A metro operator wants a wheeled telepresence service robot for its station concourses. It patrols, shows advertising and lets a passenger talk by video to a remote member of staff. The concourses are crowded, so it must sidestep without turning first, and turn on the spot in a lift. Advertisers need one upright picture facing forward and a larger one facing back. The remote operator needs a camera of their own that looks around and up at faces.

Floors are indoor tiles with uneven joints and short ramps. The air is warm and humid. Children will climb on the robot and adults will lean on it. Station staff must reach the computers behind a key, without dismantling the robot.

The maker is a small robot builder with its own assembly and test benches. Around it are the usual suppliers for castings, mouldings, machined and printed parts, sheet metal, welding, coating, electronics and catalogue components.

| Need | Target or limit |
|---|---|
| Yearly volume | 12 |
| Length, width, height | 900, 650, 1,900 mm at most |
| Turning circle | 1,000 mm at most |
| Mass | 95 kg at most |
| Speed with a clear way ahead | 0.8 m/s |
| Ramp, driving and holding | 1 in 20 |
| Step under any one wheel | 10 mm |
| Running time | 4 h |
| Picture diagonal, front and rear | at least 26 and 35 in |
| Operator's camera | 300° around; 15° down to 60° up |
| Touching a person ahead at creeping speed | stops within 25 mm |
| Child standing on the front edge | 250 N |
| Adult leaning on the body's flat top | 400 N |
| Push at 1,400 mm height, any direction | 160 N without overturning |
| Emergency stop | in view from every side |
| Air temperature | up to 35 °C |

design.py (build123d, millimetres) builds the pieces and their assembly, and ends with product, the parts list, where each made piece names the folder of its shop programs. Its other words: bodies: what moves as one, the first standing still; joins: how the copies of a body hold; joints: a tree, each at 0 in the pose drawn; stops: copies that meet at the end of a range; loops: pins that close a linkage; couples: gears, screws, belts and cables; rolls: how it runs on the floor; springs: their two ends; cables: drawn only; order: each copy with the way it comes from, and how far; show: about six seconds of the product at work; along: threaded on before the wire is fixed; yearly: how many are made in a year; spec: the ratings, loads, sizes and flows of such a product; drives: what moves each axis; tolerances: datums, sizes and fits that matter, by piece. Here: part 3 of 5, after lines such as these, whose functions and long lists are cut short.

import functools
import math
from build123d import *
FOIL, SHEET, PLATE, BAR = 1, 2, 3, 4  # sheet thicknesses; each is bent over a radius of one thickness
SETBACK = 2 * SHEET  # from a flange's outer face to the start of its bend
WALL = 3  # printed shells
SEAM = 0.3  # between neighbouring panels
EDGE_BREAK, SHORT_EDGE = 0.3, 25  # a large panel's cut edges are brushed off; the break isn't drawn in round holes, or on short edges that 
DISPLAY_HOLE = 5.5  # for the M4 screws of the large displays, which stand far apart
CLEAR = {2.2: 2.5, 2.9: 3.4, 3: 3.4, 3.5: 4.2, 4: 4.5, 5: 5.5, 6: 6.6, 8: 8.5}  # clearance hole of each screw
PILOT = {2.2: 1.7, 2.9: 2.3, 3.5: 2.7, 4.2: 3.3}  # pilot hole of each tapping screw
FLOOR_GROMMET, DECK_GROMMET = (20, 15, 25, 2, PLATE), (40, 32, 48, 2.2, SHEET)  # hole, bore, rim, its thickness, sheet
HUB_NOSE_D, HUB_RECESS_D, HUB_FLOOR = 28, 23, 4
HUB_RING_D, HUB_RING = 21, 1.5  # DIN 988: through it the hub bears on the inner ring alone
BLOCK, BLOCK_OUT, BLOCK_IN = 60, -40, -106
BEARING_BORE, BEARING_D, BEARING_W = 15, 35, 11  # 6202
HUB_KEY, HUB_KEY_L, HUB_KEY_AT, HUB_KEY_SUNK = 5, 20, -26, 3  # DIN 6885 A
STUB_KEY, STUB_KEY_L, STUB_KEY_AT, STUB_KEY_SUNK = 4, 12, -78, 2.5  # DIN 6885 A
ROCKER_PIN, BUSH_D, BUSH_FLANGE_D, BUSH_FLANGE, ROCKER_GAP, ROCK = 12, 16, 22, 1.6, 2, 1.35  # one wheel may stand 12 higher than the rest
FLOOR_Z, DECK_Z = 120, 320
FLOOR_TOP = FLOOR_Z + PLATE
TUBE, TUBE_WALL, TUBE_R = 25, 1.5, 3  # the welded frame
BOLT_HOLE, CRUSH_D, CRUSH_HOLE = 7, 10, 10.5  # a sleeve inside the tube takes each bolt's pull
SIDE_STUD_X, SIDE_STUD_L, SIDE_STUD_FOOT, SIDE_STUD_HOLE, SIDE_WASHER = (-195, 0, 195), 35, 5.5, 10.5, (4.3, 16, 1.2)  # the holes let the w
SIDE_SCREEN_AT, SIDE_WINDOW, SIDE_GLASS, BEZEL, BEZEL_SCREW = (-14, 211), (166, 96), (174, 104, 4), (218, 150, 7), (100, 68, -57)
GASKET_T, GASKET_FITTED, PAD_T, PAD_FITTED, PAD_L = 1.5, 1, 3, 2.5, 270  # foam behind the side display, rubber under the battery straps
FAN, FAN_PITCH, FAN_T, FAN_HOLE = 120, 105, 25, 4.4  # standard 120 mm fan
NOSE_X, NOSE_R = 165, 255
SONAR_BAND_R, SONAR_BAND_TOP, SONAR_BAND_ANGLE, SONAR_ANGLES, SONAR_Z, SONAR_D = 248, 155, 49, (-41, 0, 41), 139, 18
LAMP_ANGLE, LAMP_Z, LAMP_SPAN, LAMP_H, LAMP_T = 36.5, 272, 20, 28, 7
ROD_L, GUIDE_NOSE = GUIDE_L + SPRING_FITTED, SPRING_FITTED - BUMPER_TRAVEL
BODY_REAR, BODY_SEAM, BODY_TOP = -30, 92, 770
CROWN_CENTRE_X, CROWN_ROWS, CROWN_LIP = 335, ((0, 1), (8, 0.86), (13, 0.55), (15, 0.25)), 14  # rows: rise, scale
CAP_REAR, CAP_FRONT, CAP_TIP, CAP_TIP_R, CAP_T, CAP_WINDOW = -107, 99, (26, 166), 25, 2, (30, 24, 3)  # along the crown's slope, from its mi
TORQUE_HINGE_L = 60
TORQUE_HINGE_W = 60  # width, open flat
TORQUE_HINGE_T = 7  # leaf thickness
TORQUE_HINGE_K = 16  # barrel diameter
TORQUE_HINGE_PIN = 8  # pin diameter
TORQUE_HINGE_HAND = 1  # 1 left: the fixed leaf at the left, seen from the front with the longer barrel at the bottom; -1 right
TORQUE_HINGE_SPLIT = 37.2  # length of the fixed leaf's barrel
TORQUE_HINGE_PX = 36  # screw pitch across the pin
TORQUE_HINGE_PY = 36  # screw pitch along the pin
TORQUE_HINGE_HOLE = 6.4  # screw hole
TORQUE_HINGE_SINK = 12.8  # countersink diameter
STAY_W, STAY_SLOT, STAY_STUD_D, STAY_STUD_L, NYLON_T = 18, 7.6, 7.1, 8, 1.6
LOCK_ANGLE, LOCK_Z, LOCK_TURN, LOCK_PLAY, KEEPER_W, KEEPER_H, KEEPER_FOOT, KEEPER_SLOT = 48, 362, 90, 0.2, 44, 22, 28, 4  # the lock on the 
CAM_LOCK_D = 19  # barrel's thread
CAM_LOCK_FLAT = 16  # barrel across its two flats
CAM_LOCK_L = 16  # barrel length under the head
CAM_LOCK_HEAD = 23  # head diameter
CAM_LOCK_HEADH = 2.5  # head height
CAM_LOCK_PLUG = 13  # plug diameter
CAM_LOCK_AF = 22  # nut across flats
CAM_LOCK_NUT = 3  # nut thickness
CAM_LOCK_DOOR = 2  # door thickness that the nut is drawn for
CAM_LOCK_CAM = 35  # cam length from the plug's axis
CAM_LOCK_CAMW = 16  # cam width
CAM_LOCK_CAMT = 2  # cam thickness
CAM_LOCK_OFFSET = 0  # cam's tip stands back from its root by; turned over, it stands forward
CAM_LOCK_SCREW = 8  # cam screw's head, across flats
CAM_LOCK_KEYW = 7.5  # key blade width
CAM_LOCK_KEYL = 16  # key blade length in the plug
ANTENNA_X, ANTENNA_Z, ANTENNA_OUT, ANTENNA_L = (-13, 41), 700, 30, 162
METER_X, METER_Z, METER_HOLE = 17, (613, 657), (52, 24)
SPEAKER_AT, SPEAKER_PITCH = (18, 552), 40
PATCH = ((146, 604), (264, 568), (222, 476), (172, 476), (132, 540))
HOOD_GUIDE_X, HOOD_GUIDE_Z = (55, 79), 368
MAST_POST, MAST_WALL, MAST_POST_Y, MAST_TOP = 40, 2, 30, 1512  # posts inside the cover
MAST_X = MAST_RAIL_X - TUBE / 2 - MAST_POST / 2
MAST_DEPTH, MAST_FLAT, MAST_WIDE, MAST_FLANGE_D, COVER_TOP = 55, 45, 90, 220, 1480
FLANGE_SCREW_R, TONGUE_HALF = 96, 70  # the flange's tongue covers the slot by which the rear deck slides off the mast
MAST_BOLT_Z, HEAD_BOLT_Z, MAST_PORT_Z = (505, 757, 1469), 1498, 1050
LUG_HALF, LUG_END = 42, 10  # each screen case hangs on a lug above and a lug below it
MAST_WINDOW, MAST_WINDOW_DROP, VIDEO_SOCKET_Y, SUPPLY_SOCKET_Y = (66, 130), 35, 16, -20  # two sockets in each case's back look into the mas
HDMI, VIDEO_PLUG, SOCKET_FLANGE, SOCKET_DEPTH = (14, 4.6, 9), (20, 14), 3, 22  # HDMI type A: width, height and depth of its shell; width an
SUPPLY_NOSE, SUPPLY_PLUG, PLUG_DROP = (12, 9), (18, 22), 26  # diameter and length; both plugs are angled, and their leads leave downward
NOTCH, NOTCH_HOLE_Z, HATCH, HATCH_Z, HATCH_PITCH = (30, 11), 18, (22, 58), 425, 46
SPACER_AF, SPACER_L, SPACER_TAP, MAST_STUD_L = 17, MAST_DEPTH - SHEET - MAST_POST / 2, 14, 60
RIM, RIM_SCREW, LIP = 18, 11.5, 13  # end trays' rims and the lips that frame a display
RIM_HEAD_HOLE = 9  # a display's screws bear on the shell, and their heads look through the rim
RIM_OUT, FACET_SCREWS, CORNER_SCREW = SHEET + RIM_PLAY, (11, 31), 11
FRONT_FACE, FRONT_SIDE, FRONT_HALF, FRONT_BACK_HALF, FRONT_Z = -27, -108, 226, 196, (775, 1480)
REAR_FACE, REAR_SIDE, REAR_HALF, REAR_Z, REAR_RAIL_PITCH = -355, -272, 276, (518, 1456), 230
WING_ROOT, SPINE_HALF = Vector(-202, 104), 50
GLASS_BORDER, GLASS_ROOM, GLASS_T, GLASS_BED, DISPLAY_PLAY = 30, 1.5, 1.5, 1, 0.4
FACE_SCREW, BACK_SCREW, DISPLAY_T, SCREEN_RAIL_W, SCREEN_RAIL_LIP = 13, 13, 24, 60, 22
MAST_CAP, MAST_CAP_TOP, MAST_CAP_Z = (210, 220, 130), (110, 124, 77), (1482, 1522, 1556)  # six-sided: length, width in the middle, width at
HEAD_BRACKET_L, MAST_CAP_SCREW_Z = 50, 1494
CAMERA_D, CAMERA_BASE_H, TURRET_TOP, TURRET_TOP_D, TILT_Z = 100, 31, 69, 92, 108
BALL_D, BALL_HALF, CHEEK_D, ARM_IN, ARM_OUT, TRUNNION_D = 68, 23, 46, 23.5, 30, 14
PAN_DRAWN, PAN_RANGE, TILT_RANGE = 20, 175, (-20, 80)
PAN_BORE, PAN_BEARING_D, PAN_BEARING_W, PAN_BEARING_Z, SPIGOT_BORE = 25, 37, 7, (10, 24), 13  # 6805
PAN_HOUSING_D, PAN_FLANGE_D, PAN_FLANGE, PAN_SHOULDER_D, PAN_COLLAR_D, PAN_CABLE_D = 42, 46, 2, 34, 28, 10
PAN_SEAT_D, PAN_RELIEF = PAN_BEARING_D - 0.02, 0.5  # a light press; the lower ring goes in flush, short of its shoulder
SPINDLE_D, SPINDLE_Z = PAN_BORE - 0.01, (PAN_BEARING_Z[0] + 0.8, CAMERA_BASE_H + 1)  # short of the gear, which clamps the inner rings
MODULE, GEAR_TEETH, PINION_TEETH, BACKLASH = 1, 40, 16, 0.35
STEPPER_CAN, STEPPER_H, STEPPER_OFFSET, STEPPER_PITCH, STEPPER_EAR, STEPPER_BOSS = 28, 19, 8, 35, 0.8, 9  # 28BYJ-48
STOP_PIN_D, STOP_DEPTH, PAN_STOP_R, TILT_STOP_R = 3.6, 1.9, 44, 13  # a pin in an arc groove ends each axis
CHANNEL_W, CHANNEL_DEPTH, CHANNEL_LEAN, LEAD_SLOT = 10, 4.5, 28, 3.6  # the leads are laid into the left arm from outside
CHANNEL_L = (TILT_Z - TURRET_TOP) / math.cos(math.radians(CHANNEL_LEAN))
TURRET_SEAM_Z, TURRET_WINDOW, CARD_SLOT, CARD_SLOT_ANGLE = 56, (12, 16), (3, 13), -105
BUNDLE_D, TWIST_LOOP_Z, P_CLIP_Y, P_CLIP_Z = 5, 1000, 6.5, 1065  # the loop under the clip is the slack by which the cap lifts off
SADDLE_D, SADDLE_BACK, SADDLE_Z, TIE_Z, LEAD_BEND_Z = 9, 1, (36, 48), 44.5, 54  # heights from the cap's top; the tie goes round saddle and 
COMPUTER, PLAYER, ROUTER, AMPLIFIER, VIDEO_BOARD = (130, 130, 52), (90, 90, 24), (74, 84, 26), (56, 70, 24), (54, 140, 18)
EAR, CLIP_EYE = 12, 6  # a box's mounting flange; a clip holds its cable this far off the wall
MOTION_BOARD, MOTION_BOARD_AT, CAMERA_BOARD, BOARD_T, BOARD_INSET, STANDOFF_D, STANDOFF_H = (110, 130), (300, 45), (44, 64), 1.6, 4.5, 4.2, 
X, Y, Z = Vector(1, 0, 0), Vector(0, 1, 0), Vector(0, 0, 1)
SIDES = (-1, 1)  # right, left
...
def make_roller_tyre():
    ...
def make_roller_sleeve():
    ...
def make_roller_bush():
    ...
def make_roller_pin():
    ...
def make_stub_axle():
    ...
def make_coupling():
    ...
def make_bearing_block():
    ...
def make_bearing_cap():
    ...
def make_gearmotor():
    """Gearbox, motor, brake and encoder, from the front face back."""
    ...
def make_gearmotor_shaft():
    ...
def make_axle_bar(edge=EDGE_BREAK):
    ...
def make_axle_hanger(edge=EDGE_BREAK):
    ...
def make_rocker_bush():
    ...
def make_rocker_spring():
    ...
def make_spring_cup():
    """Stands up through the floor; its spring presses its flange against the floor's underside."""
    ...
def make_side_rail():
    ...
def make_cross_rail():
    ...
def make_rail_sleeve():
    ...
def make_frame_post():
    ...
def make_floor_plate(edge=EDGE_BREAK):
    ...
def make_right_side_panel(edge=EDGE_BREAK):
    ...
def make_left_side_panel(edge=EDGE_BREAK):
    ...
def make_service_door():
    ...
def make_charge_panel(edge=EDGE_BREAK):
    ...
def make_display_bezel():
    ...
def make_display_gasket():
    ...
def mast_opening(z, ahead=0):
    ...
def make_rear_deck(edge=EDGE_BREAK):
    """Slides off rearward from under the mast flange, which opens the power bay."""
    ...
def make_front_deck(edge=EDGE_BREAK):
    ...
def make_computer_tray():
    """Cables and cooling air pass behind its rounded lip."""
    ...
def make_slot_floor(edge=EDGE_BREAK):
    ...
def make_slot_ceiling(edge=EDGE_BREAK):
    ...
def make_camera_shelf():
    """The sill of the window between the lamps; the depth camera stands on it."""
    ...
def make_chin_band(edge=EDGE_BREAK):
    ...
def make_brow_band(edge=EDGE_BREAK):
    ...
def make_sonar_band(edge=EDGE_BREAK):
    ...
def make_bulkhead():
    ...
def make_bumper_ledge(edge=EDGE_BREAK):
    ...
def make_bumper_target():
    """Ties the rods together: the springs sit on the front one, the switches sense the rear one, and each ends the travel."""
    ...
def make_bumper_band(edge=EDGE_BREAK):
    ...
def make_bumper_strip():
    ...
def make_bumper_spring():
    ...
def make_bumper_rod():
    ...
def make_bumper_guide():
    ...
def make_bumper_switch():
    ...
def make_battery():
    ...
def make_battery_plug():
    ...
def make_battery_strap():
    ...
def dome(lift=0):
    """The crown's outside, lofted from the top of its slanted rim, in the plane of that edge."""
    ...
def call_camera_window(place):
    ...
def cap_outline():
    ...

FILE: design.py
def make_black_cap():
    top = Pos(0, 0, CROWN_ROWS[-1][0] + GLUE_LINE + CAP_T)
    with BuildPart() as cap:
        add(dome(GLUE_LINE + CAP_T))
        add(dome(GLUE_LINE), mode=CUT)
        upright(cap_outline(), -1, top.position.Z + 1, Mode.INTERSECT)
        call_camera_window(top)
        holes(within([top], CALL_CAMERA_SEATS), CLEAR[2.2])
    return cap.part


def make_shield_patch():
    with BuildPart() as patch:
        with BuildSketch(Plane.XZ) as outline:
            Polygon(*PATCH, align=None)
            fillet(outline.vertices(), 24)
        extrude(amount=FOIL, dir=Y)
    return patch.part


def make_hood_guide():
    """Its ramp centres the hood as it comes down."""
    with BuildPart() as guide:
        with BuildSketch(Plane.XZ):
            Polygon((HOOD_GUIDE_X[0] - 8, -SHEET), (BODY_SEAM - 2, -SHEET), (BODY_SEAM, -SHEET - 0.6), (BODY_SEAM + 8, -SHEET - 0.6), (BODY_SEAM + 22, -8), (BODY_SEAM + 22, -12), (HOOD_GUIDE_X[0] - 8, -12), align=None)
        extrude(amount=8, both=True)
        holes(HOOD_GUIDE_SEATS, PILOT[2.9], 13)
    return guide.part


def make_hood_stay():
    """The slot's end stops the hood."""
    end = STAY_OPEN - (STAY_SLOT - STAY_STUD_D) / 2
    with BuildPart() as stay:
        with BuildSketch():
            SlotCenterPoint((end / 2, 0), (end, 0), STAY_W)
            Circle(STAY_SLOT / 2, mode=CUT)
            SlotCenterPoint(((STAY_SHUT - 6 + end) / 2, 0), (end, 0), STAY_SLOT, mode=CUT)
        extrude(amount=BAR / 2, both=True)
    return stay.part

def make_cam_lock_barrel():
    with BuildPart() as barrel:
        Cylinder(CAM_LOCK_D / 2, CAM_LOCK_L, align=(Align.CENTER, Align.CENTER, Align.MAX))
        Box(CAM_LOCK_D, CAM_LOCK_FLAT, 2 * CAM_LOCK_L, mode=Mode.INTERSECT)
        Cylinder(CAM_LOCK_HEAD / 2, CAM_LOCK_HEADH, align=(Align.CENTER, Align.CENTER, Align.MIN))
        chamfer(barrel.edges().group_by(Axis.Z)[-1], 0.4 * CAM_LOCK_HEADH)
        Cylinder(CAM_LOCK_PLUG / 2 + 0.05, 3 * CAM_LOCK_L, mode=Mode.SUBTRACT)
    return barrel.part


def make_cam_lock_plug():
    root = -CAM_LOCK_L - 0.2  # the cam's near side
    with BuildPart() as plug:
        with Locations((0, 0, CAM_LOCK_HEADH)):
            Cylinder(CAM_LOCK_PLUG / 2, CAM_LOCK_HEADH + CAM_LOCK_L + 0.2, align=(Align.CENTER, Align.CENTER, Align.MAX))
            Box(2.3, CAM_LOCK_KEYW + 0.3, 2 * CAM_LOCK_KEYL + 1, mode=Mode.SUBTRACT)  # keyway
        with BuildSketch(Plane.XY.offset(root - CAM_LOCK_CAMT)):
            Circle(CAM_LOCK_CAMW / 2)
            Rectangle(CAM_LOCK_CAMW / 2 + 4, CAM_LOCK_CAMW, align=(Align.MIN, Align.CENTER))
        extrude(amount=CAM_LOCK_CAMT)
        with Locations((CAM_LOCK_CAMW / 2 + 2, 0, root)):  # the step of an offset cam
            Box(CAM_LOCK_CAMT, CAM_LOCK_CAMW, CAM_LOCK_OFFSET + CAM_LOCK_CAMT, align=(Align.MIN, Align.CENTER, Align.MAX))
        with Locations((CAM_LOCK_CAMW / 2 + 2, 0, root - CAM_LOCK_OFFSET)):
            Box(CAM_LOCK_CAM - CAM_LOCK_CAMW / 2 - 2, CAM_LOCK_CAMW, CAM_LOCK_CAMT, align=(Align.MIN, Align.CENTER, Align.MAX))
        fillet(plug.edges().filter_by(Axis.Z).group_by(Axis.X)[-1], 3)
        with BuildSketch(Plane.XY.offset(root - 5.5)):
            RegularPolygon(CAM_LOCK_SCREW / 2, 6, major_radius=False)
        extrude(amount=5.5 - CAM_LOCK_CAMT)  # the cam's screw
    return plug.part


def make_cam_lock_nut():
    with BuildPart() as nut:
        with BuildSketch(Plane.XY.offset(-CAM_LOCK_DOOR - CAM_LOCK_NUT)):
            RegularPolygon(CAM_LOCK_AF / 2, 6, major_radius=False)
            Circle(CAM_LOCK_D / 2 + 0.05, mode=Mode.SUBTRACT)
        extrude(amount=CAM_LOCK_NUT)
    return nut.part


def make_lock_keeper():
    with BuildPart() as keeper:
        extrude(Plane.XZ * folded([(-KEEPER_FOOT, 0), (0, 0), (0, KEEPER_H)]), amount=KEEPER_W / 2, both=True)
        with BuildSketch(Plane.XY), Locations(*((seat.position.X, seat.position.Y) for seat in KEEPER_SEATS)):
            SlotCenterToCenter(KEEPER_SLOT, CLEAR[3.5])  # it is set to the cam once the buffers are
        extrude(amount=SHEET, mode=CUT)
    return keeper.part


def torque_hinge_helper(side, low, high):
    """A leaf whose barrel reaches from low to high along the pin."""
    inner = TORQUE_HINGE_K / 2 + 0.3
    with BuildPart() as leaf:
        with Locations((side * (TORQUE_HINGE_W / 2 + inner) / 2, 0, TORQUE_HINGE_T / 2)):
            Box(TORQUE_HINGE_W / 2 - inner, TORQUE_HINGE_L, TORQUE_HINGE_T)
        fillet(leaf.edges().filter_by(Axis.Z).sort_by(lambda e: side * e.center().X)[-2:], 3)
        chamfer(leaf.faces().sort_by(Axis.Z)[-1].edges().sort_by(lambda e: side * e.center().X)[1:], 0.6)
        with Locations((side * (inner + 0.1) / 2, (low + high) / 2, TORQUE_HINGE_T / 2)):
            Box(inner + 0.1, high - low, TORQUE_HINGE_T)
        with Locations(Location((0, (low + high) / 2, TORQUE_HINGE_K / 2), (90, 0, 0))):
            Cylinder(TORQUE_HINGE_K / 2, high - low)
            Cylinder(TORQUE_HINGE_PIN / 2 + 0.02, high - low, mode=Mode.SUBTRACT)
        with Locations((side * TORQUE_HINGE_PX / 2, -TORQUE_HINGE_PY / 2, TORQUE_HINGE_T), (side * TORQUE_HINGE_PX / 2, TORQUE_HINGE_PY / 2, TORQUE_HINGE_T)):
            CounterSinkHole(TORQUE_HINGE_HOLE / 2, TORQUE_HINGE_SINK / 2, counter_sink_angle=90)
    return leaf.part


def make_torque_hinge_fixed_leaf():
    return torque_hinge_helper(-TORQUE_HINGE_HAND, -TORQUE_HINGE_L / 2, TORQUE_HINGE_SPLIT - TORQUE_HINGE_L / 2)


def make_torque_hinge_moving_leaf():
    return torque_hinge_helper(TORQUE_HINGE_HAND, TORQUE_HINGE_SPLIT - TORQUE_HINGE_L / 2 + 0.2, TORQUE_HINGE_L / 2)


def make_torque_hinge_pin():
    with BuildPart() as pin:
        with Locations(Location((0, 0, TORQUE_HINGE_K / 2), (90, 0, 0))):
            Cylinder(TORQUE_HINGE_PIN / 2, TORQUE_HINGE_L - 1)  # held in the fixed leaf; the moving one rubs on it
    return pin.part


# Mast
def make_mast_post():
    with BuildPart() as post:
        pad(MAST_POST, MAST_POST, PLATE, FLOOR_TOP, MAST_TOP)
        pad(MAST_POST - 2 * MAST_WALL, MAST_POST - 2 * MAST_WALL, PLATE - MAST_WALL, FLOOR_TOP, MAST_TOP, mode=CUT)
        holes(POST_BOLT_SEATS, CRUSH_HOLE)
        holes(behind(POST_BOLT_SEATS, MAST_POST), BOLT_HOLE)
        holes([P_CLIP_PILOT], PILOT[4.2])
    return post.part


def make_post_sleeve():
    return sleeve(BOLT_HOLE, CRUSH_D, MAST_POST - MAST_WALL)


def make_mast_spacer():
    with BuildPart() as spacer:
        with BuildSketch():
            RegularPolygon(SPACER_AF / 2, 6, major_radius=False)
        extrude(amount=SPACER_L)
        rod(5, 0, SPACER_L, mode=CUT)
        holes([FLIP, Pos(0, 0, SPACER_L)], 6, SPACER_TAP)
    return spacer.part


def make_mast_flange():
    with BuildPart() as disc:
        rod(MAST_FLANGE_D, DECK_Z, DECK_Z + PLATE, [MAST])
        pad(BODY_REAR - MAST_X - 1, 2 * TONGUE_HALF, 3, DECK_Z, DECK_Z + PLATE, [Pos((BODY_REAR + MAST_X) / 2, 0, 0)])
        mast_opening(DECK_Z + PLATE)
        holes(MAST_FLANGE_SCREWS, CLEAR[3.5])
    return disc.part


def lugs(case, side, bolts):
    """Carries a case's back on past both its ends, with the holes for its bolts and its sockets."""
    back, bolts = MAST_X + side * MAST_DEPTH, seen_from(case, bolts)
    pad(2 * LUG_HALF, 2 * (bolts[-1].position.Z + LUG_END), 6, 0, SHEET, [at((back, 0, 0), side * X, Y)])
    holes(bolts, BOLT_HOLE + 0.5)
    holes(seen_from(case, [VIDEO_SOCKETS[side > 0]]), 22.3)
    holes(seen_from(case, [SUPPLY_SOCKETS[side > 0]]), 16.2)


def lug_notch(side, top):
    back = MAST_X + side * MAST_DEPTH
    block(back - PLATE, back + PLATE, -LUG_HALF - 1, LUG_HALF + 1, top - SHEET, top, CUT)


def make_mast_cover(edge=EDGE_BREAK):
    with BuildPart() as cover:
        upright(folded(COVER_PATH), DECK_Z + PLATE, COVER_TOP)
        holes(seen_from(MAST, on_posts(1, MAST_DEPTH, *MAST_BOLT_Z)), BOLT_HOLE + 0.5)
        pad(*MAST_WINDOW, 10, -PLATE, 1, [at((MAST_DEPTH, 0, MAST_PORT_Z - MAST_WINDOW_DROP), X, Y)], CUT)
        pad(NOTCH[0], 2 * NOTCH[1], 2, -4, 1, within(COVER_FACETS, [Pos(0, DECK_Z + PLATE, 0)]), CUT)  # air notches
        holes(within(COVER_FACETS, [Pos(0, DECK_Z + PLATE + NOTCH_HOLE_Z, 0)]), 4)
        pad(HATCH[0] - 8, HATCH_PITCH - 14, 3, -4, 1, [HATCH_SEAT], CUT)
        holes(within([HATCH_SEAT], HATCH_SCREW_SEATS), PILOT[2.9])
        break_edges(cover, edge)
    return cover.part


def make_mast_hatch():
    with BuildPart() as hatch:
        pad(*HATCH, 3, 0, FOIL)
        holes(HATCH_SCREW_SEATS, CLEAR[2.9])
    return hatch.part


def make_head_bracket():
    start = CAP_FACET[1] + CAP_FACET_WAY.cross(Z) * (WALL + 0.2)
    heel = start + CAP_FACET_WAY * ((MAST_POST / 2 - start.X) / CAP_FACET_WAY.X)
    leg = [heel + CAP_FACET_WAY * HEAD_BRACKET_L, heel]
    with BuildPart() as bracket:
        upright(folded(leg + mirrored(leg)), MAST_CAP_Z[0] + 2, MAST_TOP)
        holes(seen_from(MAST * TURN, HEAD_BOLTS), BOLT_HOLE)
        holes(seen_from(MAST, MAST_CAP_SCREWS), PILOT[3.5])
    return bracket.part


# Screen cases
def mirrored(path):
    return [Vector(Vector(p).X, -Vector(p).Y) for p in path[::-1]]


def make_front_shell(edge=EDGE_BREAK):
    left = [(FRONT_FACE, FRONT_HALF - LIP), *FRONT_PATH]
    with BuildPart() as shell:
        upright(folded(left + mirrored(left)), SETBACK - FRONT_H, FRONT_H - SETBACK)
        holes(FRONT_DISPLAY_SEATS, DISPLAY_HOLE)
        holes(FRONT_EDGE_SEATS[1::3], CLEAR[4])
        holes(FRONT_EDGE_SEATS[::3] + FRONT_EDGE_SEATS[2::3] + FRONT_FACET_SEATS, PILOT[3.5])
        pad(2 * (FRONT_HALF - CORNER_SCREW) + DISPLAY_HOLE, DISPLAY_HOLE, 2, -SHEET, 0, [at((FRONT_FACE, 0, j * (FRONT_H - RIM_SCREW)), X, Y) for j in SIDES], CUT)  # notches for the corner screws
        lugs(FRONT_CASE, 1, FRONT_LUG_BOLTS)
        break_edges(shell, edge)
    return shell.part


def end_tray(path, rest, top):
    """A lid with a rim outside each stretch of the shell's path; the rest of its outline is plain."""
    edge = leftward(path, SETBACK - RIM_OUT)
    with BuildSketch() as plan:
        Polygon(*edge, *rest, align=None)
    upright(plan.sketch, top - SHEET, top)
    for a, b in zip(edge, edge[1:]):
        way = (b - a).normalized()
        flange(a + way + Z * top, b - way + Z * top, way.cross(Z), -Z, RIM)


def make_front_end_tray(edge=EDGE_BREAK):
    back = MAST_X + MAST_DEPTH + SEAM
    with BuildPart() as tray:
        end_tray(mirrored(FRONT_PATH) + FRONT_PATH, [(back, FRONT_BACK_HALF - 6), (back, 6 - FRONT_BACK_HALF)], FRONT_H)
        rod(RIM_HEAD_HOLE, 0, PLATE, FRONT_DISPLAY_SEATS, CUT)
        holes(FRONT_CORNER_SEATS, DISPLAY_HOLE)
        holes(FRONT_EDGE_SEATS + FRONT_FACET_SEATS, CLEAR[4] + 0.3)
        lug_notch(1, FRONT_H)
        break_edges(tray, edge)
    return tray.part


REAR_PATH = [WING_ROOT, WING_TIP, Vector(REAR_FACE, REAR_HALF)]
SPINE_CORNER = WING_ROOT - WING_OUT * SHEET - WING_WAY * 4


def make_rear_wing(edge=EDGE_BREAK):
    with BuildPart() as wing:
        upright(folded([*REAR_PATH, (REAR_FACE, REAR_HALF - LIP)]), SETBACK - REAR_H, REAR_H - SETBACK)
        left = REAR_EDGE_SEATS[5:]
        holes(REAR_DISPLAY_SEATS, DISPLAY_HOLE)
        holes(left[1:-1] + SPINE_SEATS + WING_RIM_SEATS[::3], CLEAR[4])
        holes(left[::4] + WING_RIM_SEATS[1::3] + WING_RIM_SEATS[2::3] + KEYPAD_COVERS, PILOT[3.5])
        holes(within(KEYPAD_COVERS, [Pos(0, j * 20, 0) for j in SIDES]), 14)
        break_edges(wing, edge)
    return wing.part


def make_rear_spine(edge=EDGE_BREAK):
    left = [Vector(MAST_X - MAST_DEPTH, SPINE_HALF), SPINE_CORNER, SPINE_CORNER + WING_WAY * 30]
    with BuildPart() as spine:
        upright(folded(mirrored(left) + left), SETBACK - REAR_H, REAR_H - SETBACK)
        holes(SPINE_SEATS + WING_RIM_SEATS[::3], PILOT[3.5])
        lugs(REAR_CASE, -1, REAR_LUG_BOLTS)
        rod(14, -PLATE, PLATE, seen_from(REAR_CASE, COVER_SCREWS[2:]), CUT)  # room for the heads of the mast cover's screws
        break_edges(spine, edge)
    return spine.part


def make_rear_end_tray(edge=EDGE_BREAK):
    notch = [SPINE_CORNER - X, Vector(MAST_X - MAST_DEPTH - 0.5, SPINE_HALF)]
    with BuildPart() as tray:
        end_tray(REAR_PATH + mirrored(REAR_PATH), mirrored(notch)[::-1] + notch[::-1], REAR_H)
        rod(RIM_HEAD_HOLE, 0, PLATE, REAR_DISPLAY_SEATS, CUT)
        holes(REAR_EDGE_SEATS + WING_RIM_SEATS, CLEAR[4] + 0.3)
        lug_notch(-1, REAR_H)
        break_edges(tray, edge)
    return tray.part


def make_keypad_cover():
    with BuildPart() as cover:
        pad(30, 70, 3, 0, FOIL)
        holes([Pos(0, 0, FOIL)], CLEAR[3.5])
    return cover.part


def screen_rail(half):
    """Ties a case's sides together and carries its video board."""
    half -= SHEET + 0.2
    with BuildPart() as rail:
        extrude(Plane.YZ * folded([(half, -SCREEN_RAIL_LIP), (half, 0), (-half, 0), (-half, -SCREEN_RAIL_LIP)]), amount=SCREEN_RAIL_W / 2, both=True)
        holes([at((0, j * half, BACK_SCREW - 4 - SCREEN_RAIL_LIP), j * Y) for j in SIDES] + ears(VIDEO_BOARD), PILOT[3.5])
    return rail.part


def make_front_screen_rail():
    return screen_rail(FRONT_HALF)


def make_rear_screen_rail():
    return screen_rail(REAR_HALF)


def display(face, way, half, height, seats):
    """An open-frame LCD with M4 holes in its frame; it looks along way."""
    front, half, height = face - way * SHEET, half - SHEET - DISPLAY_PLAY, height - SHEET - DISPLAY_PLAY
    floor = front - way * (GLASS_T + GLASS_BED)

    def layer(x0, x1, border, mode=Mode.ADD):
        block(x0, x1, border - half, half - border, border - height, height - border, mode)

    with BuildPart() as frame:
        layer(front, front - way * DISPLAY_T, 0)
        chamfer(frame.edges().filter_by(Axis.Y, reverse=True), 2)
        layer(front, floor, GLASS_BORDER - GLASS_ROOM, CUT)
        holes(seats, 4, 12)
    with BuildPart() as glass:
        layer(front, floor + way * GLASS_BED, GLASS_BORDER)
    with BuildPart() as bed:
        layer(floor + way * GLASS_BED, floor, GLASS_BORDER)
        layer(front, floor, GLASS_BORDER + 8, CUT)
    return frame.part, glass.part, bed.part


# Mast cap and pan-tilt camera
def six_sided(length, middle, ends, inset):
    front = [(0, -middle / 2), (length / 2, -ends / 2), (length / 2, ends / 2)]
    outline = front + [(-x, -y) for x, y in front]
    with BuildSketch(mode=Mode.PRIVATE) as plan:
        Polygon(*leftward(outline + outline[:2], inset)[1:-1], align=None)
        fillet(plan.vertices(), 5 - inset)
    return plan.sketch


def make_mast_cap():
    low, eaves, rim = MAST_CAP_Z[0] - MAST_CAP_Z[2], MAST_CAP_Z[1] - MAST_CAP_Z[2], CAMERA_D - 2 * WALL - 0.3
    with BuildPart() as cap:
        for inset, mode in ((0, Mode.ADD), (WALL, CUT)):
            lower, upper = six_sided(*MAST_CAP, inset), six_sided(*MAST_CAP_TOP, inset / 2)
            loft([Pos(0, 0, eaves - inset / 2) * lower, Pos(0, 0, -inset) * upper], mode=mode)
            upright(lower, low, eaves - inset / 2, mode)
        board_seats, motor_seats = within([CAMERA_BOARD_PLACE], CAMERA_BOARD_SEATS), within([PAN_MOTOR], STEPPER_SEATS)
        rod(6.4, -BOARD_T - 10, -BOARD_T, board_seats)
        rod(7.5, -11, -WALL, motor_seats)
        holes(board_seats, PILOT[2.9], 11)
        holes(motor_seats, PILOT[2.9], 12)
        holes([HOME], SPIGOT_BORE)
        holes([PAN_MOTOR * Pos(0, 0, WALL)], STEPPER_BOSS + 0.2)  # this hole and the rim for the camera's base set the gears' centres
        spun((rim - 5, 0), (rim, 0), (rim, WALL - 1), (rim - 1.5, WALL), (rim - 5, WALL))
        rod(14, -2 * WALL, -WALL, BASE_SCREW_SEATS, CUT)
        holes([Pos(0, 36, 0)], 6)
        holes(BASE_SCREW_SEATS, CLEAR[2.9], WALL)
        holes(seen_from(CAMERA, MAST_CAP_SCREWS), CLEAR[3.5] + 0.3)
        holes(seen_from(CAMERA, [MICROPHONE]), 8.2)
        holes(seen_from(CAMERA, [EYE]), 16.2)
        holes(seen_from(CAMERA, STOP_BUTTONS[:1]), 22.3)
    return cap.part


def make_camera_base():
    seat, recess, under, low = PAN_HOUSING_D + 0.3, PAN_FLANGE_D + 0.6, CAMERA_BASE_H - WALL, PAN_BEARING_Z[0]
    with BuildPart() as base:
        spun((CAMERA_D, 0), (CAMERA_D, 14), (CAMERA_D - 1.2, 14.6), (CAMERA_D, 15.2), (CAMERA_D, CAMERA_BASE_H - 1), (CAMERA_D - 2, CAMERA_BASE_H), (recess, CAMERA_BASE_H), (recess, CAMERA_BASE_H - PAN_FLANGE),
             (seat + 1, CAMERA_BASE_H - PAN_FLANGE), (seat, CAMERA_BASE_H - PAN_FLANGE - 0.5), (seat, low), (seat + 8, low), (seat + 8, under), (CAMERA_D - 2 * WALL, under), (CAMERA_D - 2 * WALL, 0))
        rod(11, -under - WALL, -WALL, BASE_SCREW_SEATS)
        holes(BASE_SCREW_SEATS, PILOT[2.9], 16)
        pad(4.4, 3.4, 0.2, -0.1, 2, [PAN_HALL], CUT)
        holes([PAN_HALL], 2)
        rod(STOP_PIN_D, CAMERA_BASE_H, SPINDLE_Z[1] + STOP_DEPTH - 0.4, [Pos(-PAN_STOP_R, 0, 0)])
        pad(*CARD_SLOT, 1, -1.5, 1, [Rot(0, 0, CARD_SLOT_ANGLE) * at((CAMERA_D / 2, 0, 12), X, Y)], CUT)
    return base.part


def make_pan_housing():
    low, high, seat = PAN_BEARING_Z[0], CAMERA_BASE_H, PAN_SEAT_D
    with BuildPart() as housing:
        spun((PAN_HOUSING_D, low), (PAN_HOUSING_D, high - PAN_FLANGE), (PAN_FLANGE_D, high - PAN_FLANGE), (PAN_FLANGE_D, high), (seat + 1, high), (seat, high - 0.5), (seat, PAN_BEARING_Z[1]),
             (PAN_SHOULDER_D, PAN_BEARING_Z[1]), (PAN_SHOULDER_D, low + PAN_BEARING_W + PAN_RELIEF), (seat, low + PAN_BEARING_W + PAN_RELIEF), (seat, low + 0.5), (seat + 1, low))
    return housing.part


def make_pan_spindle():
    low, high = SPINDLE_Z
    with BuildPart() as spindle:
        spun((SPIGOT_BORE, low), (SPINDLE_D - 1, low), (SPINDLE_D, low + 0.5), (SPINDLE_D, CAMERA_BASE_H), (PAN_COLLAR_D, CAMERA_BASE_H), (PAN_COLLAR_D, high), (SPIGOT_BORE, high))
        holes(GEAR_SCREW_SEATS, CLEAR[2.9], high)
    return spindle.part


def gear_outline(teeth, turn):
    """Involute teeth of 20 degrees; one tooth is centred at turn."""
    pitch = MODULE * teeth / 2
    base, tip, root = pitch * cos(20), pitch + MODULE, pitch - 1.25 * MODULE

    def involute(r):
        pressure = math.acos(min(base / r, 1))
        return math.tan(pressure) - pressure

    def point(r, side):
        angle = side * math.degrees((math.pi * MODULE / 2 - BACKLASH / 2) / (2 * pitch) + involute(pitch) - involute(r))
        return r * cos(angle), r * sin(angle)

    with BuildSketch() as tooth:
        with BuildLine():
            for side in SIDES:
                ThreePointArc(point(base, side), point(pitch, side), point(tip, side))
            Line(point(tip, -1), point(tip, 1))
            Polyline(point(base, -1), point(root - 1, -1), point(root - 1, 1), point(base, 1))
        make_face()
    with BuildSketch() as outline:
        Circle(root)
        with PolarLocations(0, teeth, turn):
            add(tooth.sketch)
    return outline.sketch


def shaft_socket(place):
    """Takes the flats of a stepper's shaft."""
    with BuildSketch(Plane(place).offset(3.9)) as socket:
        Circle(2.55)
        Rectangle(6, 3.1, mode=Mode.INTERSECT)
    extrude(socket.sketch, amount=6.4, mode=CUT)


def make_pan_gear():
    with BuildPart() as gear:
        upright(gear_outline(GEAR_TEETH, -PAN_DRAWN), 1.5, 7.5)
        rod(PAN_COLLAR_D, 7.5, PAN_BEARING_Z[0])
        rod(SPIGOT_BORE - 0.3, PAN_BEARING_Z[0], PAN_BEARING_Z[0] + 3)
        rod(PAN_CABLE_D, 0, 15, mode=CUT)
        holes(GEAR_SCREW_SEATS, CLEAR[2.9])
        rod(6.2, 0, 3, GEAR_SCREW_SEATS, CUT)
    return gear.part


def make_pan_spacer():
    with BuildPart() as spacer:
        rod(PAN_COLLAR_D + 0.6, PAN_BEARING_Z[0] + PAN_BEARING_W, PAN_BEARING_Z[1])
        rod(PAN_BORE + 0.3, *PAN_BEARING_Z, mode=CUT)
    return spacer.part


def make_pan_pinion():
    with BuildPart() as pinion:
        upright(gear_outline(PINION_TEETH, 180 / PINION_TEETH), 4, 10.3)
        shaft_socket(HOME)
    return pinion.part

def make_camera_turret():
    low = SPINDLE_Z[1]
    lean = (CAMERA_D - TURRET_TOP_D) / 2 / (TURRET_TOP - low - 10)
    seam = CAMERA_D - 2 * lean * (TURRET_SEAM_Z - low - 6)
    with BuildPart() as turret:
        spun((PAN_CABLE_D, low - 3), (SPIGOT_BORE - 1.3, low - 3), (SPIGOT_BORE - 0.3, low - 2.5), (SPIGOT_BORE - 0.3, low),
             (CAMERA_D - 1, low), (CAMERA_D, low + 1), (CAMERA_D, low + 6), (seam, TURRET_SEAM_Z - 0.5), (seam - 1, TURRET_SEAM_Z), (seam, TURRET_SEAM_Z + 0.5),
             (TURRET_TOP_D, TURRET_TOP - 4), (TURRET_TOP_D - 3, TURRET_TOP - 1), (TURRET_TOP_D - 9, TURRET_TOP), (0, TURRET_TOP), (0, TURRET_TOP - WALL),
             (TURRET_TOP_D - 10, TURRET_TOP - WALL), (CAMERA_D - 2 * WALL, low + 4), (PAN_COLLAR_D, low + 4), (PAN_COLLAR_D, low + 10), (PAN_CABLE_D, low + 10))
        for j in SIDES:
            with BuildSketch(Plane.XZ.offset(-j * ARM_IN)):
                with Locations((0, TILT_Z)):
                    Circle(CHEEK_D / 2)
                Polygon((-33, TURRET_TOP - 2), (-4, TURRET_TOP - 2), (-4, TILT_Z), (-CHEEK_D / 2 * cos(14), TILT_Z + CHEEK_D / 2 * sin(14)), align=None)
            extrude(amount=ARM_OUT - ARM_IN, dir=j * Y)
        rod(TRUNNION_D + 0.3, -ARM_OUT, ARM_OUT, [at((0, 0, TILT_Z), Y)], CUT)
        # The leads' open way: a slot into the left arm's eye, a channel down its outside, a port in the top, a window in the floor, and a slot into the hub
        block(0, CHEEK_D, ARM_IN, ARM_OUT, TILT_Z - LEAD_SLOT / 2, TILT_Z + LEAD_SLOT / 2, CUT)
        with Locations(Pos(0, 0, TILT_Z) * CHANNEL):
            Box(CHANNEL_DEPTH, CHANNEL_W, CHANNEL_L, align=UP, mode=CUT)
        with Locations((Pos(0, 0, TILT_Z - WALL) * CHANNEL * Pos(0, 0, CHANNEL_L)).position):
            Box(CHANNEL_W + 1, CHANNEL_DEPTH, 4 * WALL, mode=CUT)
        with BuildSketch(Plane.XY.offset(low)):
            SlotCenterPoint((-23, 10), (-27, 0), 22)
            Rectangle(PAN_COLLAR_D, LEAD_SLOT, align=(Align.MAX, Align.CENTER))
        extrude(amount=10, both=True, mode=CUT)
        # A saddle on the hub, open toward the slot, to which the leads are tied on the pan axis
        with BuildSketch(Plane.XY.offset(SADDLE_Z[0])):
            with Locations((TIE.position.X, 0)):
                Circle(SADDLE_D / 2)
            Circle(BUNDLE_D / 2, mode=CUT)
            with Locations((SADDLE_BACK, 0)):
                Rectangle(SADDLE_D, SADDLE_D, align=(Align.MAX, Align.CENTER), mode=CUT)
        extrude(amount=SADDLE_Z[1] - SADDLE_Z[0])
        stop_groove(Pos(0, 0, low) * FLIP, PAN_STOP_R, 180 - PAN_RANGE, 180 + PAN_RANGE)
        rod(STOP_PIN_D + 0.9, ARM_IN, ARM_OUT, [at((0, 0, TILT_Z + TILT_STOP_R), -Y)], CUT)
        pad(*TURRET_WINDOW, 2, -0.8, 2, [at((seam / 2, 0, TURRET_SEAM_Z), (1, 0, lean), Y) * Pos(0, -2, 0)], CUT)
        holes(GEAR_SCREW_SEATS, PILOT[2.9], low + 10)
        cheek_seats = within([Pos(0, 0, TILT_Z)], CHEEK_SCREW_SEATS)
        holes(cheek_seats, PILOT[2.2])
        rod(4.5, 0, CHEEK_D, cheek_seats, CUT)
        rod(3.2, -1, 2, [PAN_MAGNET, Pos(0, 0, TILT_Z) * TILT_MAGNET], CUT)
    return turret.part


def cheek(side):
    with BuildPart() as part:
        rod(CHEEK_D, ARM_OUT, ARM_OUT + 2, [at((0, 0, 0), side * Y)])
        chamfer(part.edges().filter_by(GeomType.CIRCLE).sort_by(lambda e: side * e.arc_center.Y)[-1], 1)
        rod(TRUNNION_D, 17, ARM_OUT, [at((0, 0, 0), side * Y)])
        holes(CHEEK_SCREW_SEATS, PILOT[2.2], 11)
        if side < 0:
            shaft_socket(TILT_MOTOR)
            rod(STOP_PIN_D, BALL_HALF - STOP_DEPTH + 0.4, ARM_OUT, [at((0, 0, TILT_STOP_R), -Y)])
        else:
            rod(7, 17, ARM_OUT, [at((0, 0, 0), Y)], CUT)
            with Locations(CHANNEL * Pos(CHANNEL_DEPTH / 2, 0, 0)):
                Box(ARM_OUT, 6.5, TRUNNION_D, align=(Align.MAX, Align.CENTER, Align.MIN), mode=CUT)  # open below, so that it goes on over the leads
                Box(2, CHANNEL_W + 5, CHANNEL_L + 5, align=(Align.MIN, Align.CENTER, Align.MIN))  # covers the channel
            split(bisect_by=Plane.XY.offset(TURRET_TOP + SEAM - TILT_Z))
            block(TRUNNION_D / 2 - 1, CHEEK_D / 2 - 0.2, ARM_IN, ARM_OUT, 0.2 - LEAD_SLOT / 2, LEAD_SLOT / 2 - 0.2)  # fills the arm's slot
    return part.part


def make_right_cheek():
    return cheek(-1)


def make_left_cheek():
    return cheek(1)


def ball_half(side):
    def slice_of_ball(radius, half):
        with BuildSketch() as section:
            Circle(radius)
            Polygon((0, 0), (BALL_D, 0), (BALL_D, side * half), (0, side * half), align=None, mode=Mode.INTERSECT)
        revolve(section.sketch, Axis.Y)

    with BuildPart() as room:
        slice_of_ball(BALL_D / 2 - 2.5, BALL_HALF - WALL)
        split(bisect_by=Plane.YZ.offset(9), keep=Keep.BOTTOM)
    with BuildPart() as half:
        slice_of_ball(BALL_D / 2, BALL_HALF)
        add(room.part, mode=CUT)
        if side < 0:
            seats = within([TILT_MOTOR], STEPPER_SEATS)
            rod(7, -8.5, -STEPPER_EAR, seats)
            holes(seats, PILOT[2.9], 8.5)
            holes(BALL_SCREW_SEATS, PILOT[2.2], 16)
            pad(4.4, 3.4, 0.2, -0.1, 2, [TILT_HALL], CUT)
            holes([TILT_HALL], 2, 3)
            stop_groove(at((0, -BALL_HALF, 0), -Y, X), TILT_STOP_R, 90 - TILT_RANGE[1], 90 - TILT_RANGE[0])
        else:
            holes(BALL_SCREW_SEATS, CLEAR[2.2])
            rod(4.8, 0, BALL_HALF, BALL_SCREW_SEATS, CUT)
        rod(TRUNNION_D + 0.4, 17, BALL_HALF, [at((0, 0, 0), side * Y)], CUT)
        block(12, 15.2, -10.2, 10.2, -10.2, 10.2, CUT)
        block(8, 12, -9, 9, -7, 7, CUT)
        rod(14.3, 15, BALL_D, [at((0, 0, 0), X)], CUT)
    return half.part


def make_right_ball_half():
    return ball_half(-1)


def make_left_ball_half():
    return ball_half(1)


def make_camera_module():
    with BuildPart() as module:
        block(12, 15, -10, 10, -10, 10)
        rod(14, 15, BALL_D / 2 - 1.5, [at((0, 0, 0), X)])
    return module.part


def make_stepper():
    can = Pos(0, -STEPPER_OFFSET, 0)
    with BuildPart() as motor:
        rod(STEPPER_CAN, -STEPPER_H, 0, [can])
        pad(STEPPER_PITCH + 7, 7, 3.4, -STEPPER_EAR, 0, [can])
        block(-7.3, 7.3, -STEPPER_OFFSET - 17, -STEPPER_OFFSET, 1 - STEPPER_H, -1.5)
        rod(STEPPER_BOSS, 0, 1.5)
        holes(STEPPER_SEATS, 4.2, 2)
        rod(5.1, -6, 2, mode=CUT)
    return motor.part


def make_stepper_shaft():
    with BuildPart() as shaft:
        rod(5, -5.5, 10)
        for j in SIDES:
            block(-3, 3, j * 1.5, j * 3, 4, 10, CUT)
    return shaft.part


def make_hall_switch():
    with BuildPart() as switch:
        Box(4.2, 3.2, 1.5, align=UP)
    return switch.part


# Boards
def board(size, seats):
    with BuildPart() as part:
        pad(*size, 2, 0, BOARD_T)
        holes(seats, 3.2)
    return part.part


def make_motion_board():
    return board(MOTION_BOARD, MOTION_BOARD_SEATS)


def make_camera_board():
    return board(CAMERA_BOARD, CAMERA_BOARD_SEATS)


# Bought electrics
def flanged_box(size, fins=0):
    """A module on two mounting flanges, with or without cooling fins."""
    length, width, high = size
    with BuildPart() as box:
        pad(length, width + 2 * EAR, 3, 0, PLATE)
        pad(length, width, 3, 0, high)
        if fins:
            with Locations((0, 0, high)), GridLocations(0, (width - 12) / (fins - 1), 1, fins):
                Box(length - 24, 4, 12, mode=CUT)
        holes(ears(size), CLEAR[4])
    return box.part


def panel_part(d, depth, *head):
    """A barrel for a round panel hole, under a head of (diameter, z)."""
    spun((0, -depth), (d, -depth), (d, 0), *head)


def make_push_button():
    with BuildPart() as button:
        panel_part(16, 26, (22, 0), (22, 1), (19, 2.5), (14, 2.5), (14, 1.5), (12, 1.5), (12, 3), (0, 3))
    return button.part


def make_network_socket():
    with BuildPart() as socket:
        panel_part(16, 12, (21, 0), (21, 4), (19, 5), (0, 5))
    return socket.part


def make_key_switch():
    with BuildPart() as switch:
        panel_part(22, 34, (27, 0), (27, 2), (22, 6), (15, 6), (15, 7), (0, 7))
        block(-1, 1, -4.5, 4.5, 3, 7, CUT)
    return switch.part


def make_charge_socket():
    with BuildPart() as socket:
        pad(44, 62, 5, 0, 9)
        chamfer(socket.edges().group_by(Axis.Z)[-1], 2)
        rod(22, -26, 0)
    return socket.part


def make_stop_button():
    with BuildPart() as button:
        panel_part(22, 42, (29, 0), (29, 8), (20, 10), (20, 17), (40, 17), (40, 24), (32, 29), (0, 30))
    return button.part


def make_video_socket():
    with BuildPart() as socket:
        panel_part(22, SOCKET_DEPTH, (27, 0), (27, SOCKET_FLANGE), (0, SOCKET_FLANGE))
        pad(*HDMI[:2], 1, SOCKET_FLANGE - HDMI[2], SOCKET_FLANGE, mode=CUT)
    return socket.part


def make_video_plug():
    wide, deep = VIDEO_PLUG
    with BuildPart() as part:
        pad(wide, deep, 3, -PLUG_DROP, 6, [at((0, 0, SOCKET_FLANGE + deep / 2), Y, X)])
        pad(*HDMI[:2], 1, SOCKET_FLANGE - HDMI[2], SOCKET_FLANGE)
    return part.part


def make_supply_socket():
    with BuildPart() as socket:
        panel_part(16, SOCKET_DEPTH, (21, 0), (21, SOCKET_FLANGE), (0, SOCKET_FLANGE))
        holes([Pos(0, 0, SOCKET_FLANGE)], *SUPPLY_NOSE)
    return socket.part


def make_supply_plug():
    (nose_d, nose), (d, deep) = SUPPLY_NOSE, SUPPLY_PLUG
    with BuildPart() as part:
        rod(d, SOCKET_FLANGE, SOCKET_FLANGE + deep)
        rod(nose_d, SOCKET_FLANGE - nose, SOCKET_FLANGE)
        rod(nose_d, -PLUG_DROP, 0, [at((0, 0, SOCKET_FLANGE + deep / 2), Y)])
    return part.part


def make_light_sensor():
    with BuildPart() as sensor:
        panel_part(16, 14, (20, 0), (20, 3), (14, 5), (0, 5))
    return sensor.part


def make_microphone():
    with BuildPart() as microphone:
        panel_part(8, 12, (11, 0), (10, 50), (12, 52), (12, 64), (9, 66), (0, 66))
    return microphone.part


def make_sonar():
    with BuildPart() as sonar:
        panel_part(SONAR_D, 18, (23, 0), (22, 1.5), (16, 2), (16, 1.5), (0, 1.5))
    return sonar.part


def make_antenna():
    with BuildPart() as antenna:
        panel_part(6, 9, (10, 0), (10, ANTENNA_OUT), (0, ANTENNA_OUT))
        with Locations(at((0, -7, ANTENNA_OUT), Y)):
            Cylinder(6, 60, align=UP)
        with Locations(at((0, 53, ANTENNA_OUT), Y)):
            Cone(6, 2.5, ANTENNA_L - 53, align=UP)
    return antenna.part


def make_meter():
    length, width = METER_HOLE
    with BuildPart() as meter:
        pad(length + 5, width + 5, 1.5, 0, 2.5)
        pad(length - 0.2, width - 0.2, 0.5, -18, 0)
        pad(34, 15, 1, 2, 2.5, mode=CUT)
        for i in SIDES:
            with BuildSketch(Plane.XZ):
                Polygon((i * (length / 2 - 1), -SHEET), (i * (length / 2 + 0.5), -SHEET), (i * (length / 2 - 1), -10), align=None)
            extrude(amount=4, both=True)
            block(i * (length / 2 - 1.3), i * (length / 2 - 2.6), -4.5, 4.5, -14, 0, CUT)  # lets the catch spring
    return meter.part


def make_speaker():
    with BuildPart() as speaker:
        pad(50, 50, 5, -SHEET - 8, -SHEET)
        spun((0, -24), (28, -24), (28, -16), (44, -SHEET - 8), (0, -SHEET - 8))
        spun((0, -8), (14, -8), (44, -SHEET), (0, -SHEET), mode=CUT)
        holes(corners(SPEAKER_PITCH, SPEAKER_PITCH), PILOT[2.9], 11)
    return speaker.part


def make_fan():
    back = -SHEET - FAN_T
    with BuildPart() as fan:
        pad(FAN, FAN, 6, back, -SHEET)
        rod(FAN - 4, back, 0, mode=CUT)
        rod(42, back, -SHEET - 2)
        with Locations((0, 0, back)):
            Box(FAN - 2, 5, 2.5, align=UP)
            Box(5, FAN - 2, 2.5, align=UP)
        with BuildSketch(Plane.XY.offset(back)):  # the finger guard
            for radius in (51, 43, 35, 27):
                Circle(radius + 1)
                Circle(radius - 1, mode=CUT)
        extrude(amount=2)
        with Locations(*within(ring(0, 1, back + 13), [Rot(0, 0, k * 360 / 7) * Pos(37, 0, 0) * Rot(35, 0, 0) for k in range(7)])):
            Box(36, 24, 1.5)
        holes(corners(FAN_PITCH, FAN_PITCH), FAN_HOLE, -back)
    return fan.part


def make_side_display():
    with BuildPart() as lcd:
        pad(SIDE_GLASS[0], SIDE_GLASS[1], 1, 0, SIDE_GLASS[2])
        pad(SIDE_WINDOW[0] - 24, SIDE_WINDOW[1] - 18, 4, -12, 0)
    return lcd.part


def make_head_lamp():
    with BuildPart() as lamp:
        with BuildSketch(Plane.XZ.rotated((0, 0, -LAMP_SPAN / 2))):
            with Locations((NOSE_R + LAMP_T / 2, 0)):
                Rectangle(LAMP_T, LAMP_H)
        revolve(axis=Axis.Z, revolution_arc=LAMP_SPAN)
        fillet(lamp.edges().filter_by(GeomType.LINE).filter_by(lambda e: e.length < LAMP_H / 2), 7)
        rod(9, -5, 1, [at((NOSE_R, 0, 0), X)])  # the cable's sleeve
        rod(16.2, -4, 1, LAMP_LENSES, CUT)
        holes(LAMP_SCREW_SEATS, CLEAR[2.9])
        rod(6, 0, 4, LAMP_SCREW_SEATS, CUT)
    return lamp.part


LAMP_LENSES = [Rot(0, 0, (k - 1.5) * 3.9) * at((NOSE_R + LAMP_T, 0, 0), X) for k in range(4)]


def make_lamp_lens():
    with BuildPart() as lens:
        spun((0, -4), (16.2, -4), (16.2, -0.5), (12, 1), (6, 1.8), (0, 2))
    return lens.part


def make_laser_scanner():
    with BuildPart() as scanner:
        spun((0, -5), (12, -5), (12, 0), (56, 0), (56, 22), (52, 23), (52, 46), (46, 50), (0, 50))
        holes(SCANNER_SCREW_SEATS, 3, 8)
    return scanner.part


def make_depth_camera():
    with BuildPart() as camera:
        pad(90, 25, 8, -12, 12, [at((0, 0, 12.5), X, Y)])
        holes(DEPTH_SCREW_SEATS, 3, 8)
    return camera.part


def make_call_camera():
    with BuildPart() as camera:
        pad(48, 44, 3, 0, SHEET)
        pad(29, 23, 3, -16, 6)
        pad(20, 13, 2, 3, 6, mode=CUT)
        holes(CALL_CAMERA_SEATS, CLEAR[2.2])
    return camera.part


if __name__ == "__main__":
    def laid(piece, places):
        return [place * piece for place in places]

    panel_screw, small_screw = screw("TAPPING", 3.5, 9.5), screw("TAPPING", 2.9, 9.5)
    lock_nut, thin_nut, wide_nut = nut(6, 10, 5.2, 1.8), nut(16, 19, 3), nut(22, 26, 4)
    front_display = display(FRONT_FACE, 1, FRONT_HALF, FRONT_H, FRONT_DISPLAY_SEATS + FRONT_CORNER_SEATS)
    rear_display = display(REAR_FACE, -1, REAR_HALF, REAR_H, REAR_DISPLAY_SEATS)
    assembly = Compound(children=[
        *laid(make_side_rail(), SIDE_RAILS),  # Side rail
        *laid(make_cross_rail(), CROSS_RAILS),  # Cross rail
        *laid(make_frame_post(), FRAME_POSTS),  # Frame post
        *laid(make_rail_sleeve(), RAIL_SLEEVES),  # Rail sleeve
        HOME * make_floor_plate(),  # Floor plate-1
        *laid(screw("TAPPING", 3.5, 13), FLOOR_SCREWS),  # Floor screw
        *laid(grommet(*FLOOR_GROMMET), FLOOR_PORTS),  # Floor grommet
        *laid(clinch_nut(4), MODULE_NUTS),  # Module nut
        *laid(clinch_nut(5), BATTERY_NUTS),  # Battery nut
        *laid(clinch_nut(5), GUIDE_NUTS),  # Guide nut
        *laid(make_axle_hanger(), HANGERS),  # Axle hanger
        *laid(screw("ISO4762", 6, 40), HANGER_BOLTS),  # Hanger bolt
        *laid(lock_nut, behind(HANGER_BOLTS, BAR + PLATE + TUBE)),  # Hanger nut
        *laid(make_axle_bar(), AXLE_BARS),  # Axle bar
        *laid(screw("ISO4762", 4, 8), LOCK_SCREWS),  # Rear axle screw, thread lock
        *laid(make_rocker_bush(), ROCKER_BUSHES),  # Rocker bush
        ROCKER_PIN_SEAT * shoulder_screw(ROCKER_PIN, ROCKER_GRIP, 10, 16, 18, 9),  # Rocker pin-1
        *laid(sleeve(10.5, 20, 2), behind([ROCKER_PIN_SEAT], ROCKER_GRIP)),  # Rocker washer
        *laid(nut(10, 16, 8.4, 3), behind([ROCKER_PIN_SEAT], ROCKER_GRIP + 2)),  # Rocker nut
        *laid(make_rocker_stop(), ROCKER_STOPS),  # Rocker stop
        *laid(make_spring_cup(), SPRING_CUPS),  # Spring cup
        *laid(make_rocker_spring(), ROCKER_SPRINGS),  # Rocker spring
        *laid(make_bearing_block(), WHEELS),  # Bearing block
        *laid(screw("ISO4762", 6, 16), within(WHEELS, BLOCK_SCREW_SEATS)),  # Block screw, thread lock
        *laid(sleeve(21.5, BEARING_D, BEARING_W), AXLE_BEARINGS),  # Axle bearing outer ring
        *laid(sleeve(BEARING_BORE, 21.4, BEARING_W), AXLE_BEARINGS),  # Axle bearing inner ring
        *laid(make_bearing_cap(), WHEELS),  # Bearing cap
        *laid(make_gearmotor(), WHEELS),  # Gearmotor
        *laid(make_gearmotor_shaft(), WHEELS),  # Gearmotor shaft
        *laid(screw("ISO4762", 5, 80), within(WHEELS, MOTOR_SCREW_SEATS)),  # Motor screw, thread lock
        *laid(make_stub_axle(), WHEELS),  # Stub axle
        *laid(make_coupling(), WHEELS),  # Coupling
        *laid(key(STUB_KEY, STUB_KEY_L), within(WHEELS, [STUB_KEY_SEAT])),  # Coupling key
        *laid(puck(4, -5, 0), within(WHEELS, [SET_SCREW_SEAT])),  # Coupling set screw, thread lock
        *laid(key(HUB_KEY, HUB_KEY_L), within(WHEELS, [HUB_KEY_SEAT])),  # Hub key
        *laid(sleeve(BEARING_BORE + 0.1, HUB_RING_D, HUB_RING), within(WHEELS, [Pos(0, 0, BLOCK_OUT)])),  # Hub ring
        *laid(make_wheel_hub(), WHEELS),  # Wheel hub
        *laid(make_dowel(), DOWELS),  # Plate dowel
        *laid(sleeve(6.6, 22, 2), within(WHEELS, [Pos(0, 0, HUB_FLOOR)])),  # Hub washer
        *laid(screw("ISO4762", 6, 14), within(WHEELS, [Pos(0, 0, HUB_FLOOR + 2)])),  # Hub screw, thread lock
        *laid(make_right_hand_wheel_plate(), within(WHEELS[1:3], (HOME, FLIP))),  # Right-hand wheel plate
        *laid(make_left_hand_wheel_plate(), within(WHEELS[::3], (HOME, FLIP))),  # Left-hand wheel plate
        *laid(screw("ISO7380", 5, 12), within(WHEELS, PLATE_SCREW_SEATS)),  # Plate screw, thread lock
        *laid(make_roller_pin(), ROLLER_PLACES),  # Roller pin
        *laid(make_roller_sleeve(), ROLLER_PLACES),  # Roller sleeve
        *laid(make_roller_tyre(), ROLLER_PLACES),  # Roller tyre
        *laid(make_roller_bush(), ROLLER_BUSHES),  # Roller bush
        *laid(screw("ISO7380", 3, 8), ROLLER_SCREWS),  # Roller screw, thread lock
        HOME * make_right_side_panel(),  # Right side panel-1
        HOME * make_left_side_panel(),  # Left side panel-1
        *laid(clinch_nut(4), DOOR_NUTS),  # Door nut
        DOOR_PLACE * make_service_door(),  # Service door-1
        *laid(screw("ISO7380", 4, 8), within([DOOR_PLACE], DOOR_SCREW_SEATS)),  # Door screw
        *laid(make_side_panel_stud(), SIDE_STUDS),  # Side panel stud
        *laid(sleeve(*SIDE_WASHER), within(SIDE_STUDS, [Pos(0, 0, TUBE)])),  # Side panel washer
        *laid(nut(4, 7, 3.2, 1.8), within(SIDE_STUDS, [Pos(0, 0, TUBE + SIDE_WASHER[2])])),  # Side panel nut
        HOME * make_charge_panel(),  # Charge panel-1
        SIDE_SCREEN * make_display_gasket(),  # Display gasket-1
        SIDE_SCREEN * Pos(0, 0, GASKET_FITTED) * make_side_display(),  # Side display-1
        SIDE_SCREEN * make_display_bezel(),  # Display bezel-1
        *laid(screw("TAPPING", 2.9, 13), within([SIDE_SCREEN], BEZEL_SCREW_SEATS)),  # Bezel screw
        *laid(make_push_button(), BUTTONS),  # Push button
        NETWORK_SOCKET * make_network_socket(),  # Network socket-1
        RELEASE_BUTTON * make_push_button(),  # Brake release switch-1
        RESET_BUTTON * make_push_button(),  # Reset switch-1
        *laid(thin_nut, behind([*BUTTONS, NETWORK_SOCKET], SHEET) + behind([EYE], WALL) + behind([RELEASE_BUTTON, RESET_BUTTON, *SUPPLY_SOCKETS], SHEET)),  # Panel nut
        KEY_SWITCH * make_key_switch(),  # Key switch-1
        CHARGE_SOCKET * make_charge_socket(),  # Charge socket-1
        *laid(make_stop_button(), STOP_BUTTONS),  # Emergency stop button
        *laid(wide_nut, behind([KEY_SWITCH, CHARGE_SOCKET], FOIL + SHEET) + behind(STOP_BUTTONS[:1], WALL) + behind(STOP_BUTTONS[1:] + VIDEO_SOCKETS, SHEET)),  # Wide panel nut
        HOME * make_rear_deck(),  # Rear deck-1
        HOME * make_front_deck(),  # Front deck-1
        *laid(grommet(*DECK_GROMMET), DECK_PORTS),  # Deck grommet
        *laid(clinch_nut(4), TRAY_NUTS),  # Tray nut
        HOME * make_computer_tray(),  # Computer tray-1
        *laid(screw("ISO7380", 4, 8), TRAY_SCREWS),  # Tray screw
        *laid(screw("TAPPING", 3.5, 13), REAR_DECK_SCREWS + FRONT_DECK_SCREWS + BODY_SCREWS),  # Deck screw
        *laid(panel_screw, END_COVER_SCREWS),  # End cover screw
        *laid(make_fan(), FANS),  # Fan

        *laid(screw("ISO7380", 4, 35), FAN_SCREWS),  # Fan screw
        *laid(nut(4, 7, 3.2, 1.8), FAN_NUTS),  # Fan nut
        HOME * make_bulkhead(),  # Bulkhead-1
        HOME * make_slot_floor(),  # Slot floor-1
        HOME * make_slot_ceiling(),  # Slot ceiling-1
        HOME * make_chin_band(),  # Chin band-1
        HOME * make_brow_band(),  # Brow band-1
        HOME * make_camera_shelf(),  # Camera shelf-1
        HOME * make_sonar_band(),  # Sonar band-1
        *laid(panel_screw, SHELF_SCREWS + APRON_SCREWS),  # Apron screw
        *laid(make_sonar(), SONARS + REAR_SONARS),  # Range sensor
        *laid(nut(SONAR_D, 24, 4), behind(SONARS, SHEET + 0.4) + behind(REAR_SONARS, SHEET)),  # Sensor nut
        SCANNER * make_laser_scanner(),  # Laser scanner-1
        DEPTH_CAMERA * make_depth_camera(),  # Depth camera-1
        *laid(screw("ISO7380", 3, 6), within([SCANNER], SCANNER_SCREW_SEATS) + within([DEPTH_CAMERA], DEPTH_SCREW_SEATS)),  # Sensor screw
        *laid(make_head_lamp(), LAMPS),  # Head lamp
        *laid(make_lamp_lens(), within(LAMPS, LAMP_LENSES)),  # Head lamp lens
        *laid(small_screw, within(LAMPS, LAMP_SCREW_SEATS)),  # Lamp screw
        HOME * make_bumper_ledge(),  # Bumper ledge-1
        HOME * make_bumper_band(),  # Bumper band-1
        HOME * make_bumper_strip(),  # Bumper strip-1
        *laid(make_bumper_target(), [HOME, Pos(-ROD_L - BAR, 0, 0)]),  # Bumper target
        *laid(make_bumper_guide(), GUIDES),  # Bumper guide
        *laid(screw("ISO7380", 5, 20), within(GUIDES, GUIDE_SCREW_SEATS)),  # Guide screw, thread lock
        *laid(make_bumper_spring(), within(GUIDES, [at((0, 0, 0), X)])),  # Bumper spring
        *laid(make_bumper_rod(), BUMPER_RODS),  # Bumper rod
        *laid(screw("ISO4762", 8, 100), BUMPER_BOLTS),  # Bumper bolt
        *laid(nut(8, 13, 6.8, 2.4), behind(BUMPER_BOLTS, 2 * BAR + ROD_L + PLATE)),  # Bumper nut
        *laid(make_bumper_switch(), within(GUIDES, [SWITCH_SEAT])),  # Bumper switch
        *laid(screw("TAPPING", 2.9, 13), within(within(GUIDES, [SWITCH_SEAT]), SWITCH_SCREW_SEATS)),  # Switch screw
        BATTERY_PLACE * make_battery(),  # Battery-1
        BATTERY_PLACE * BATTERY_SOCKET * make_battery_plug(),  # Battery plug-1
        *laid(make_battery_strap(), STRAPS),  # Battery strap
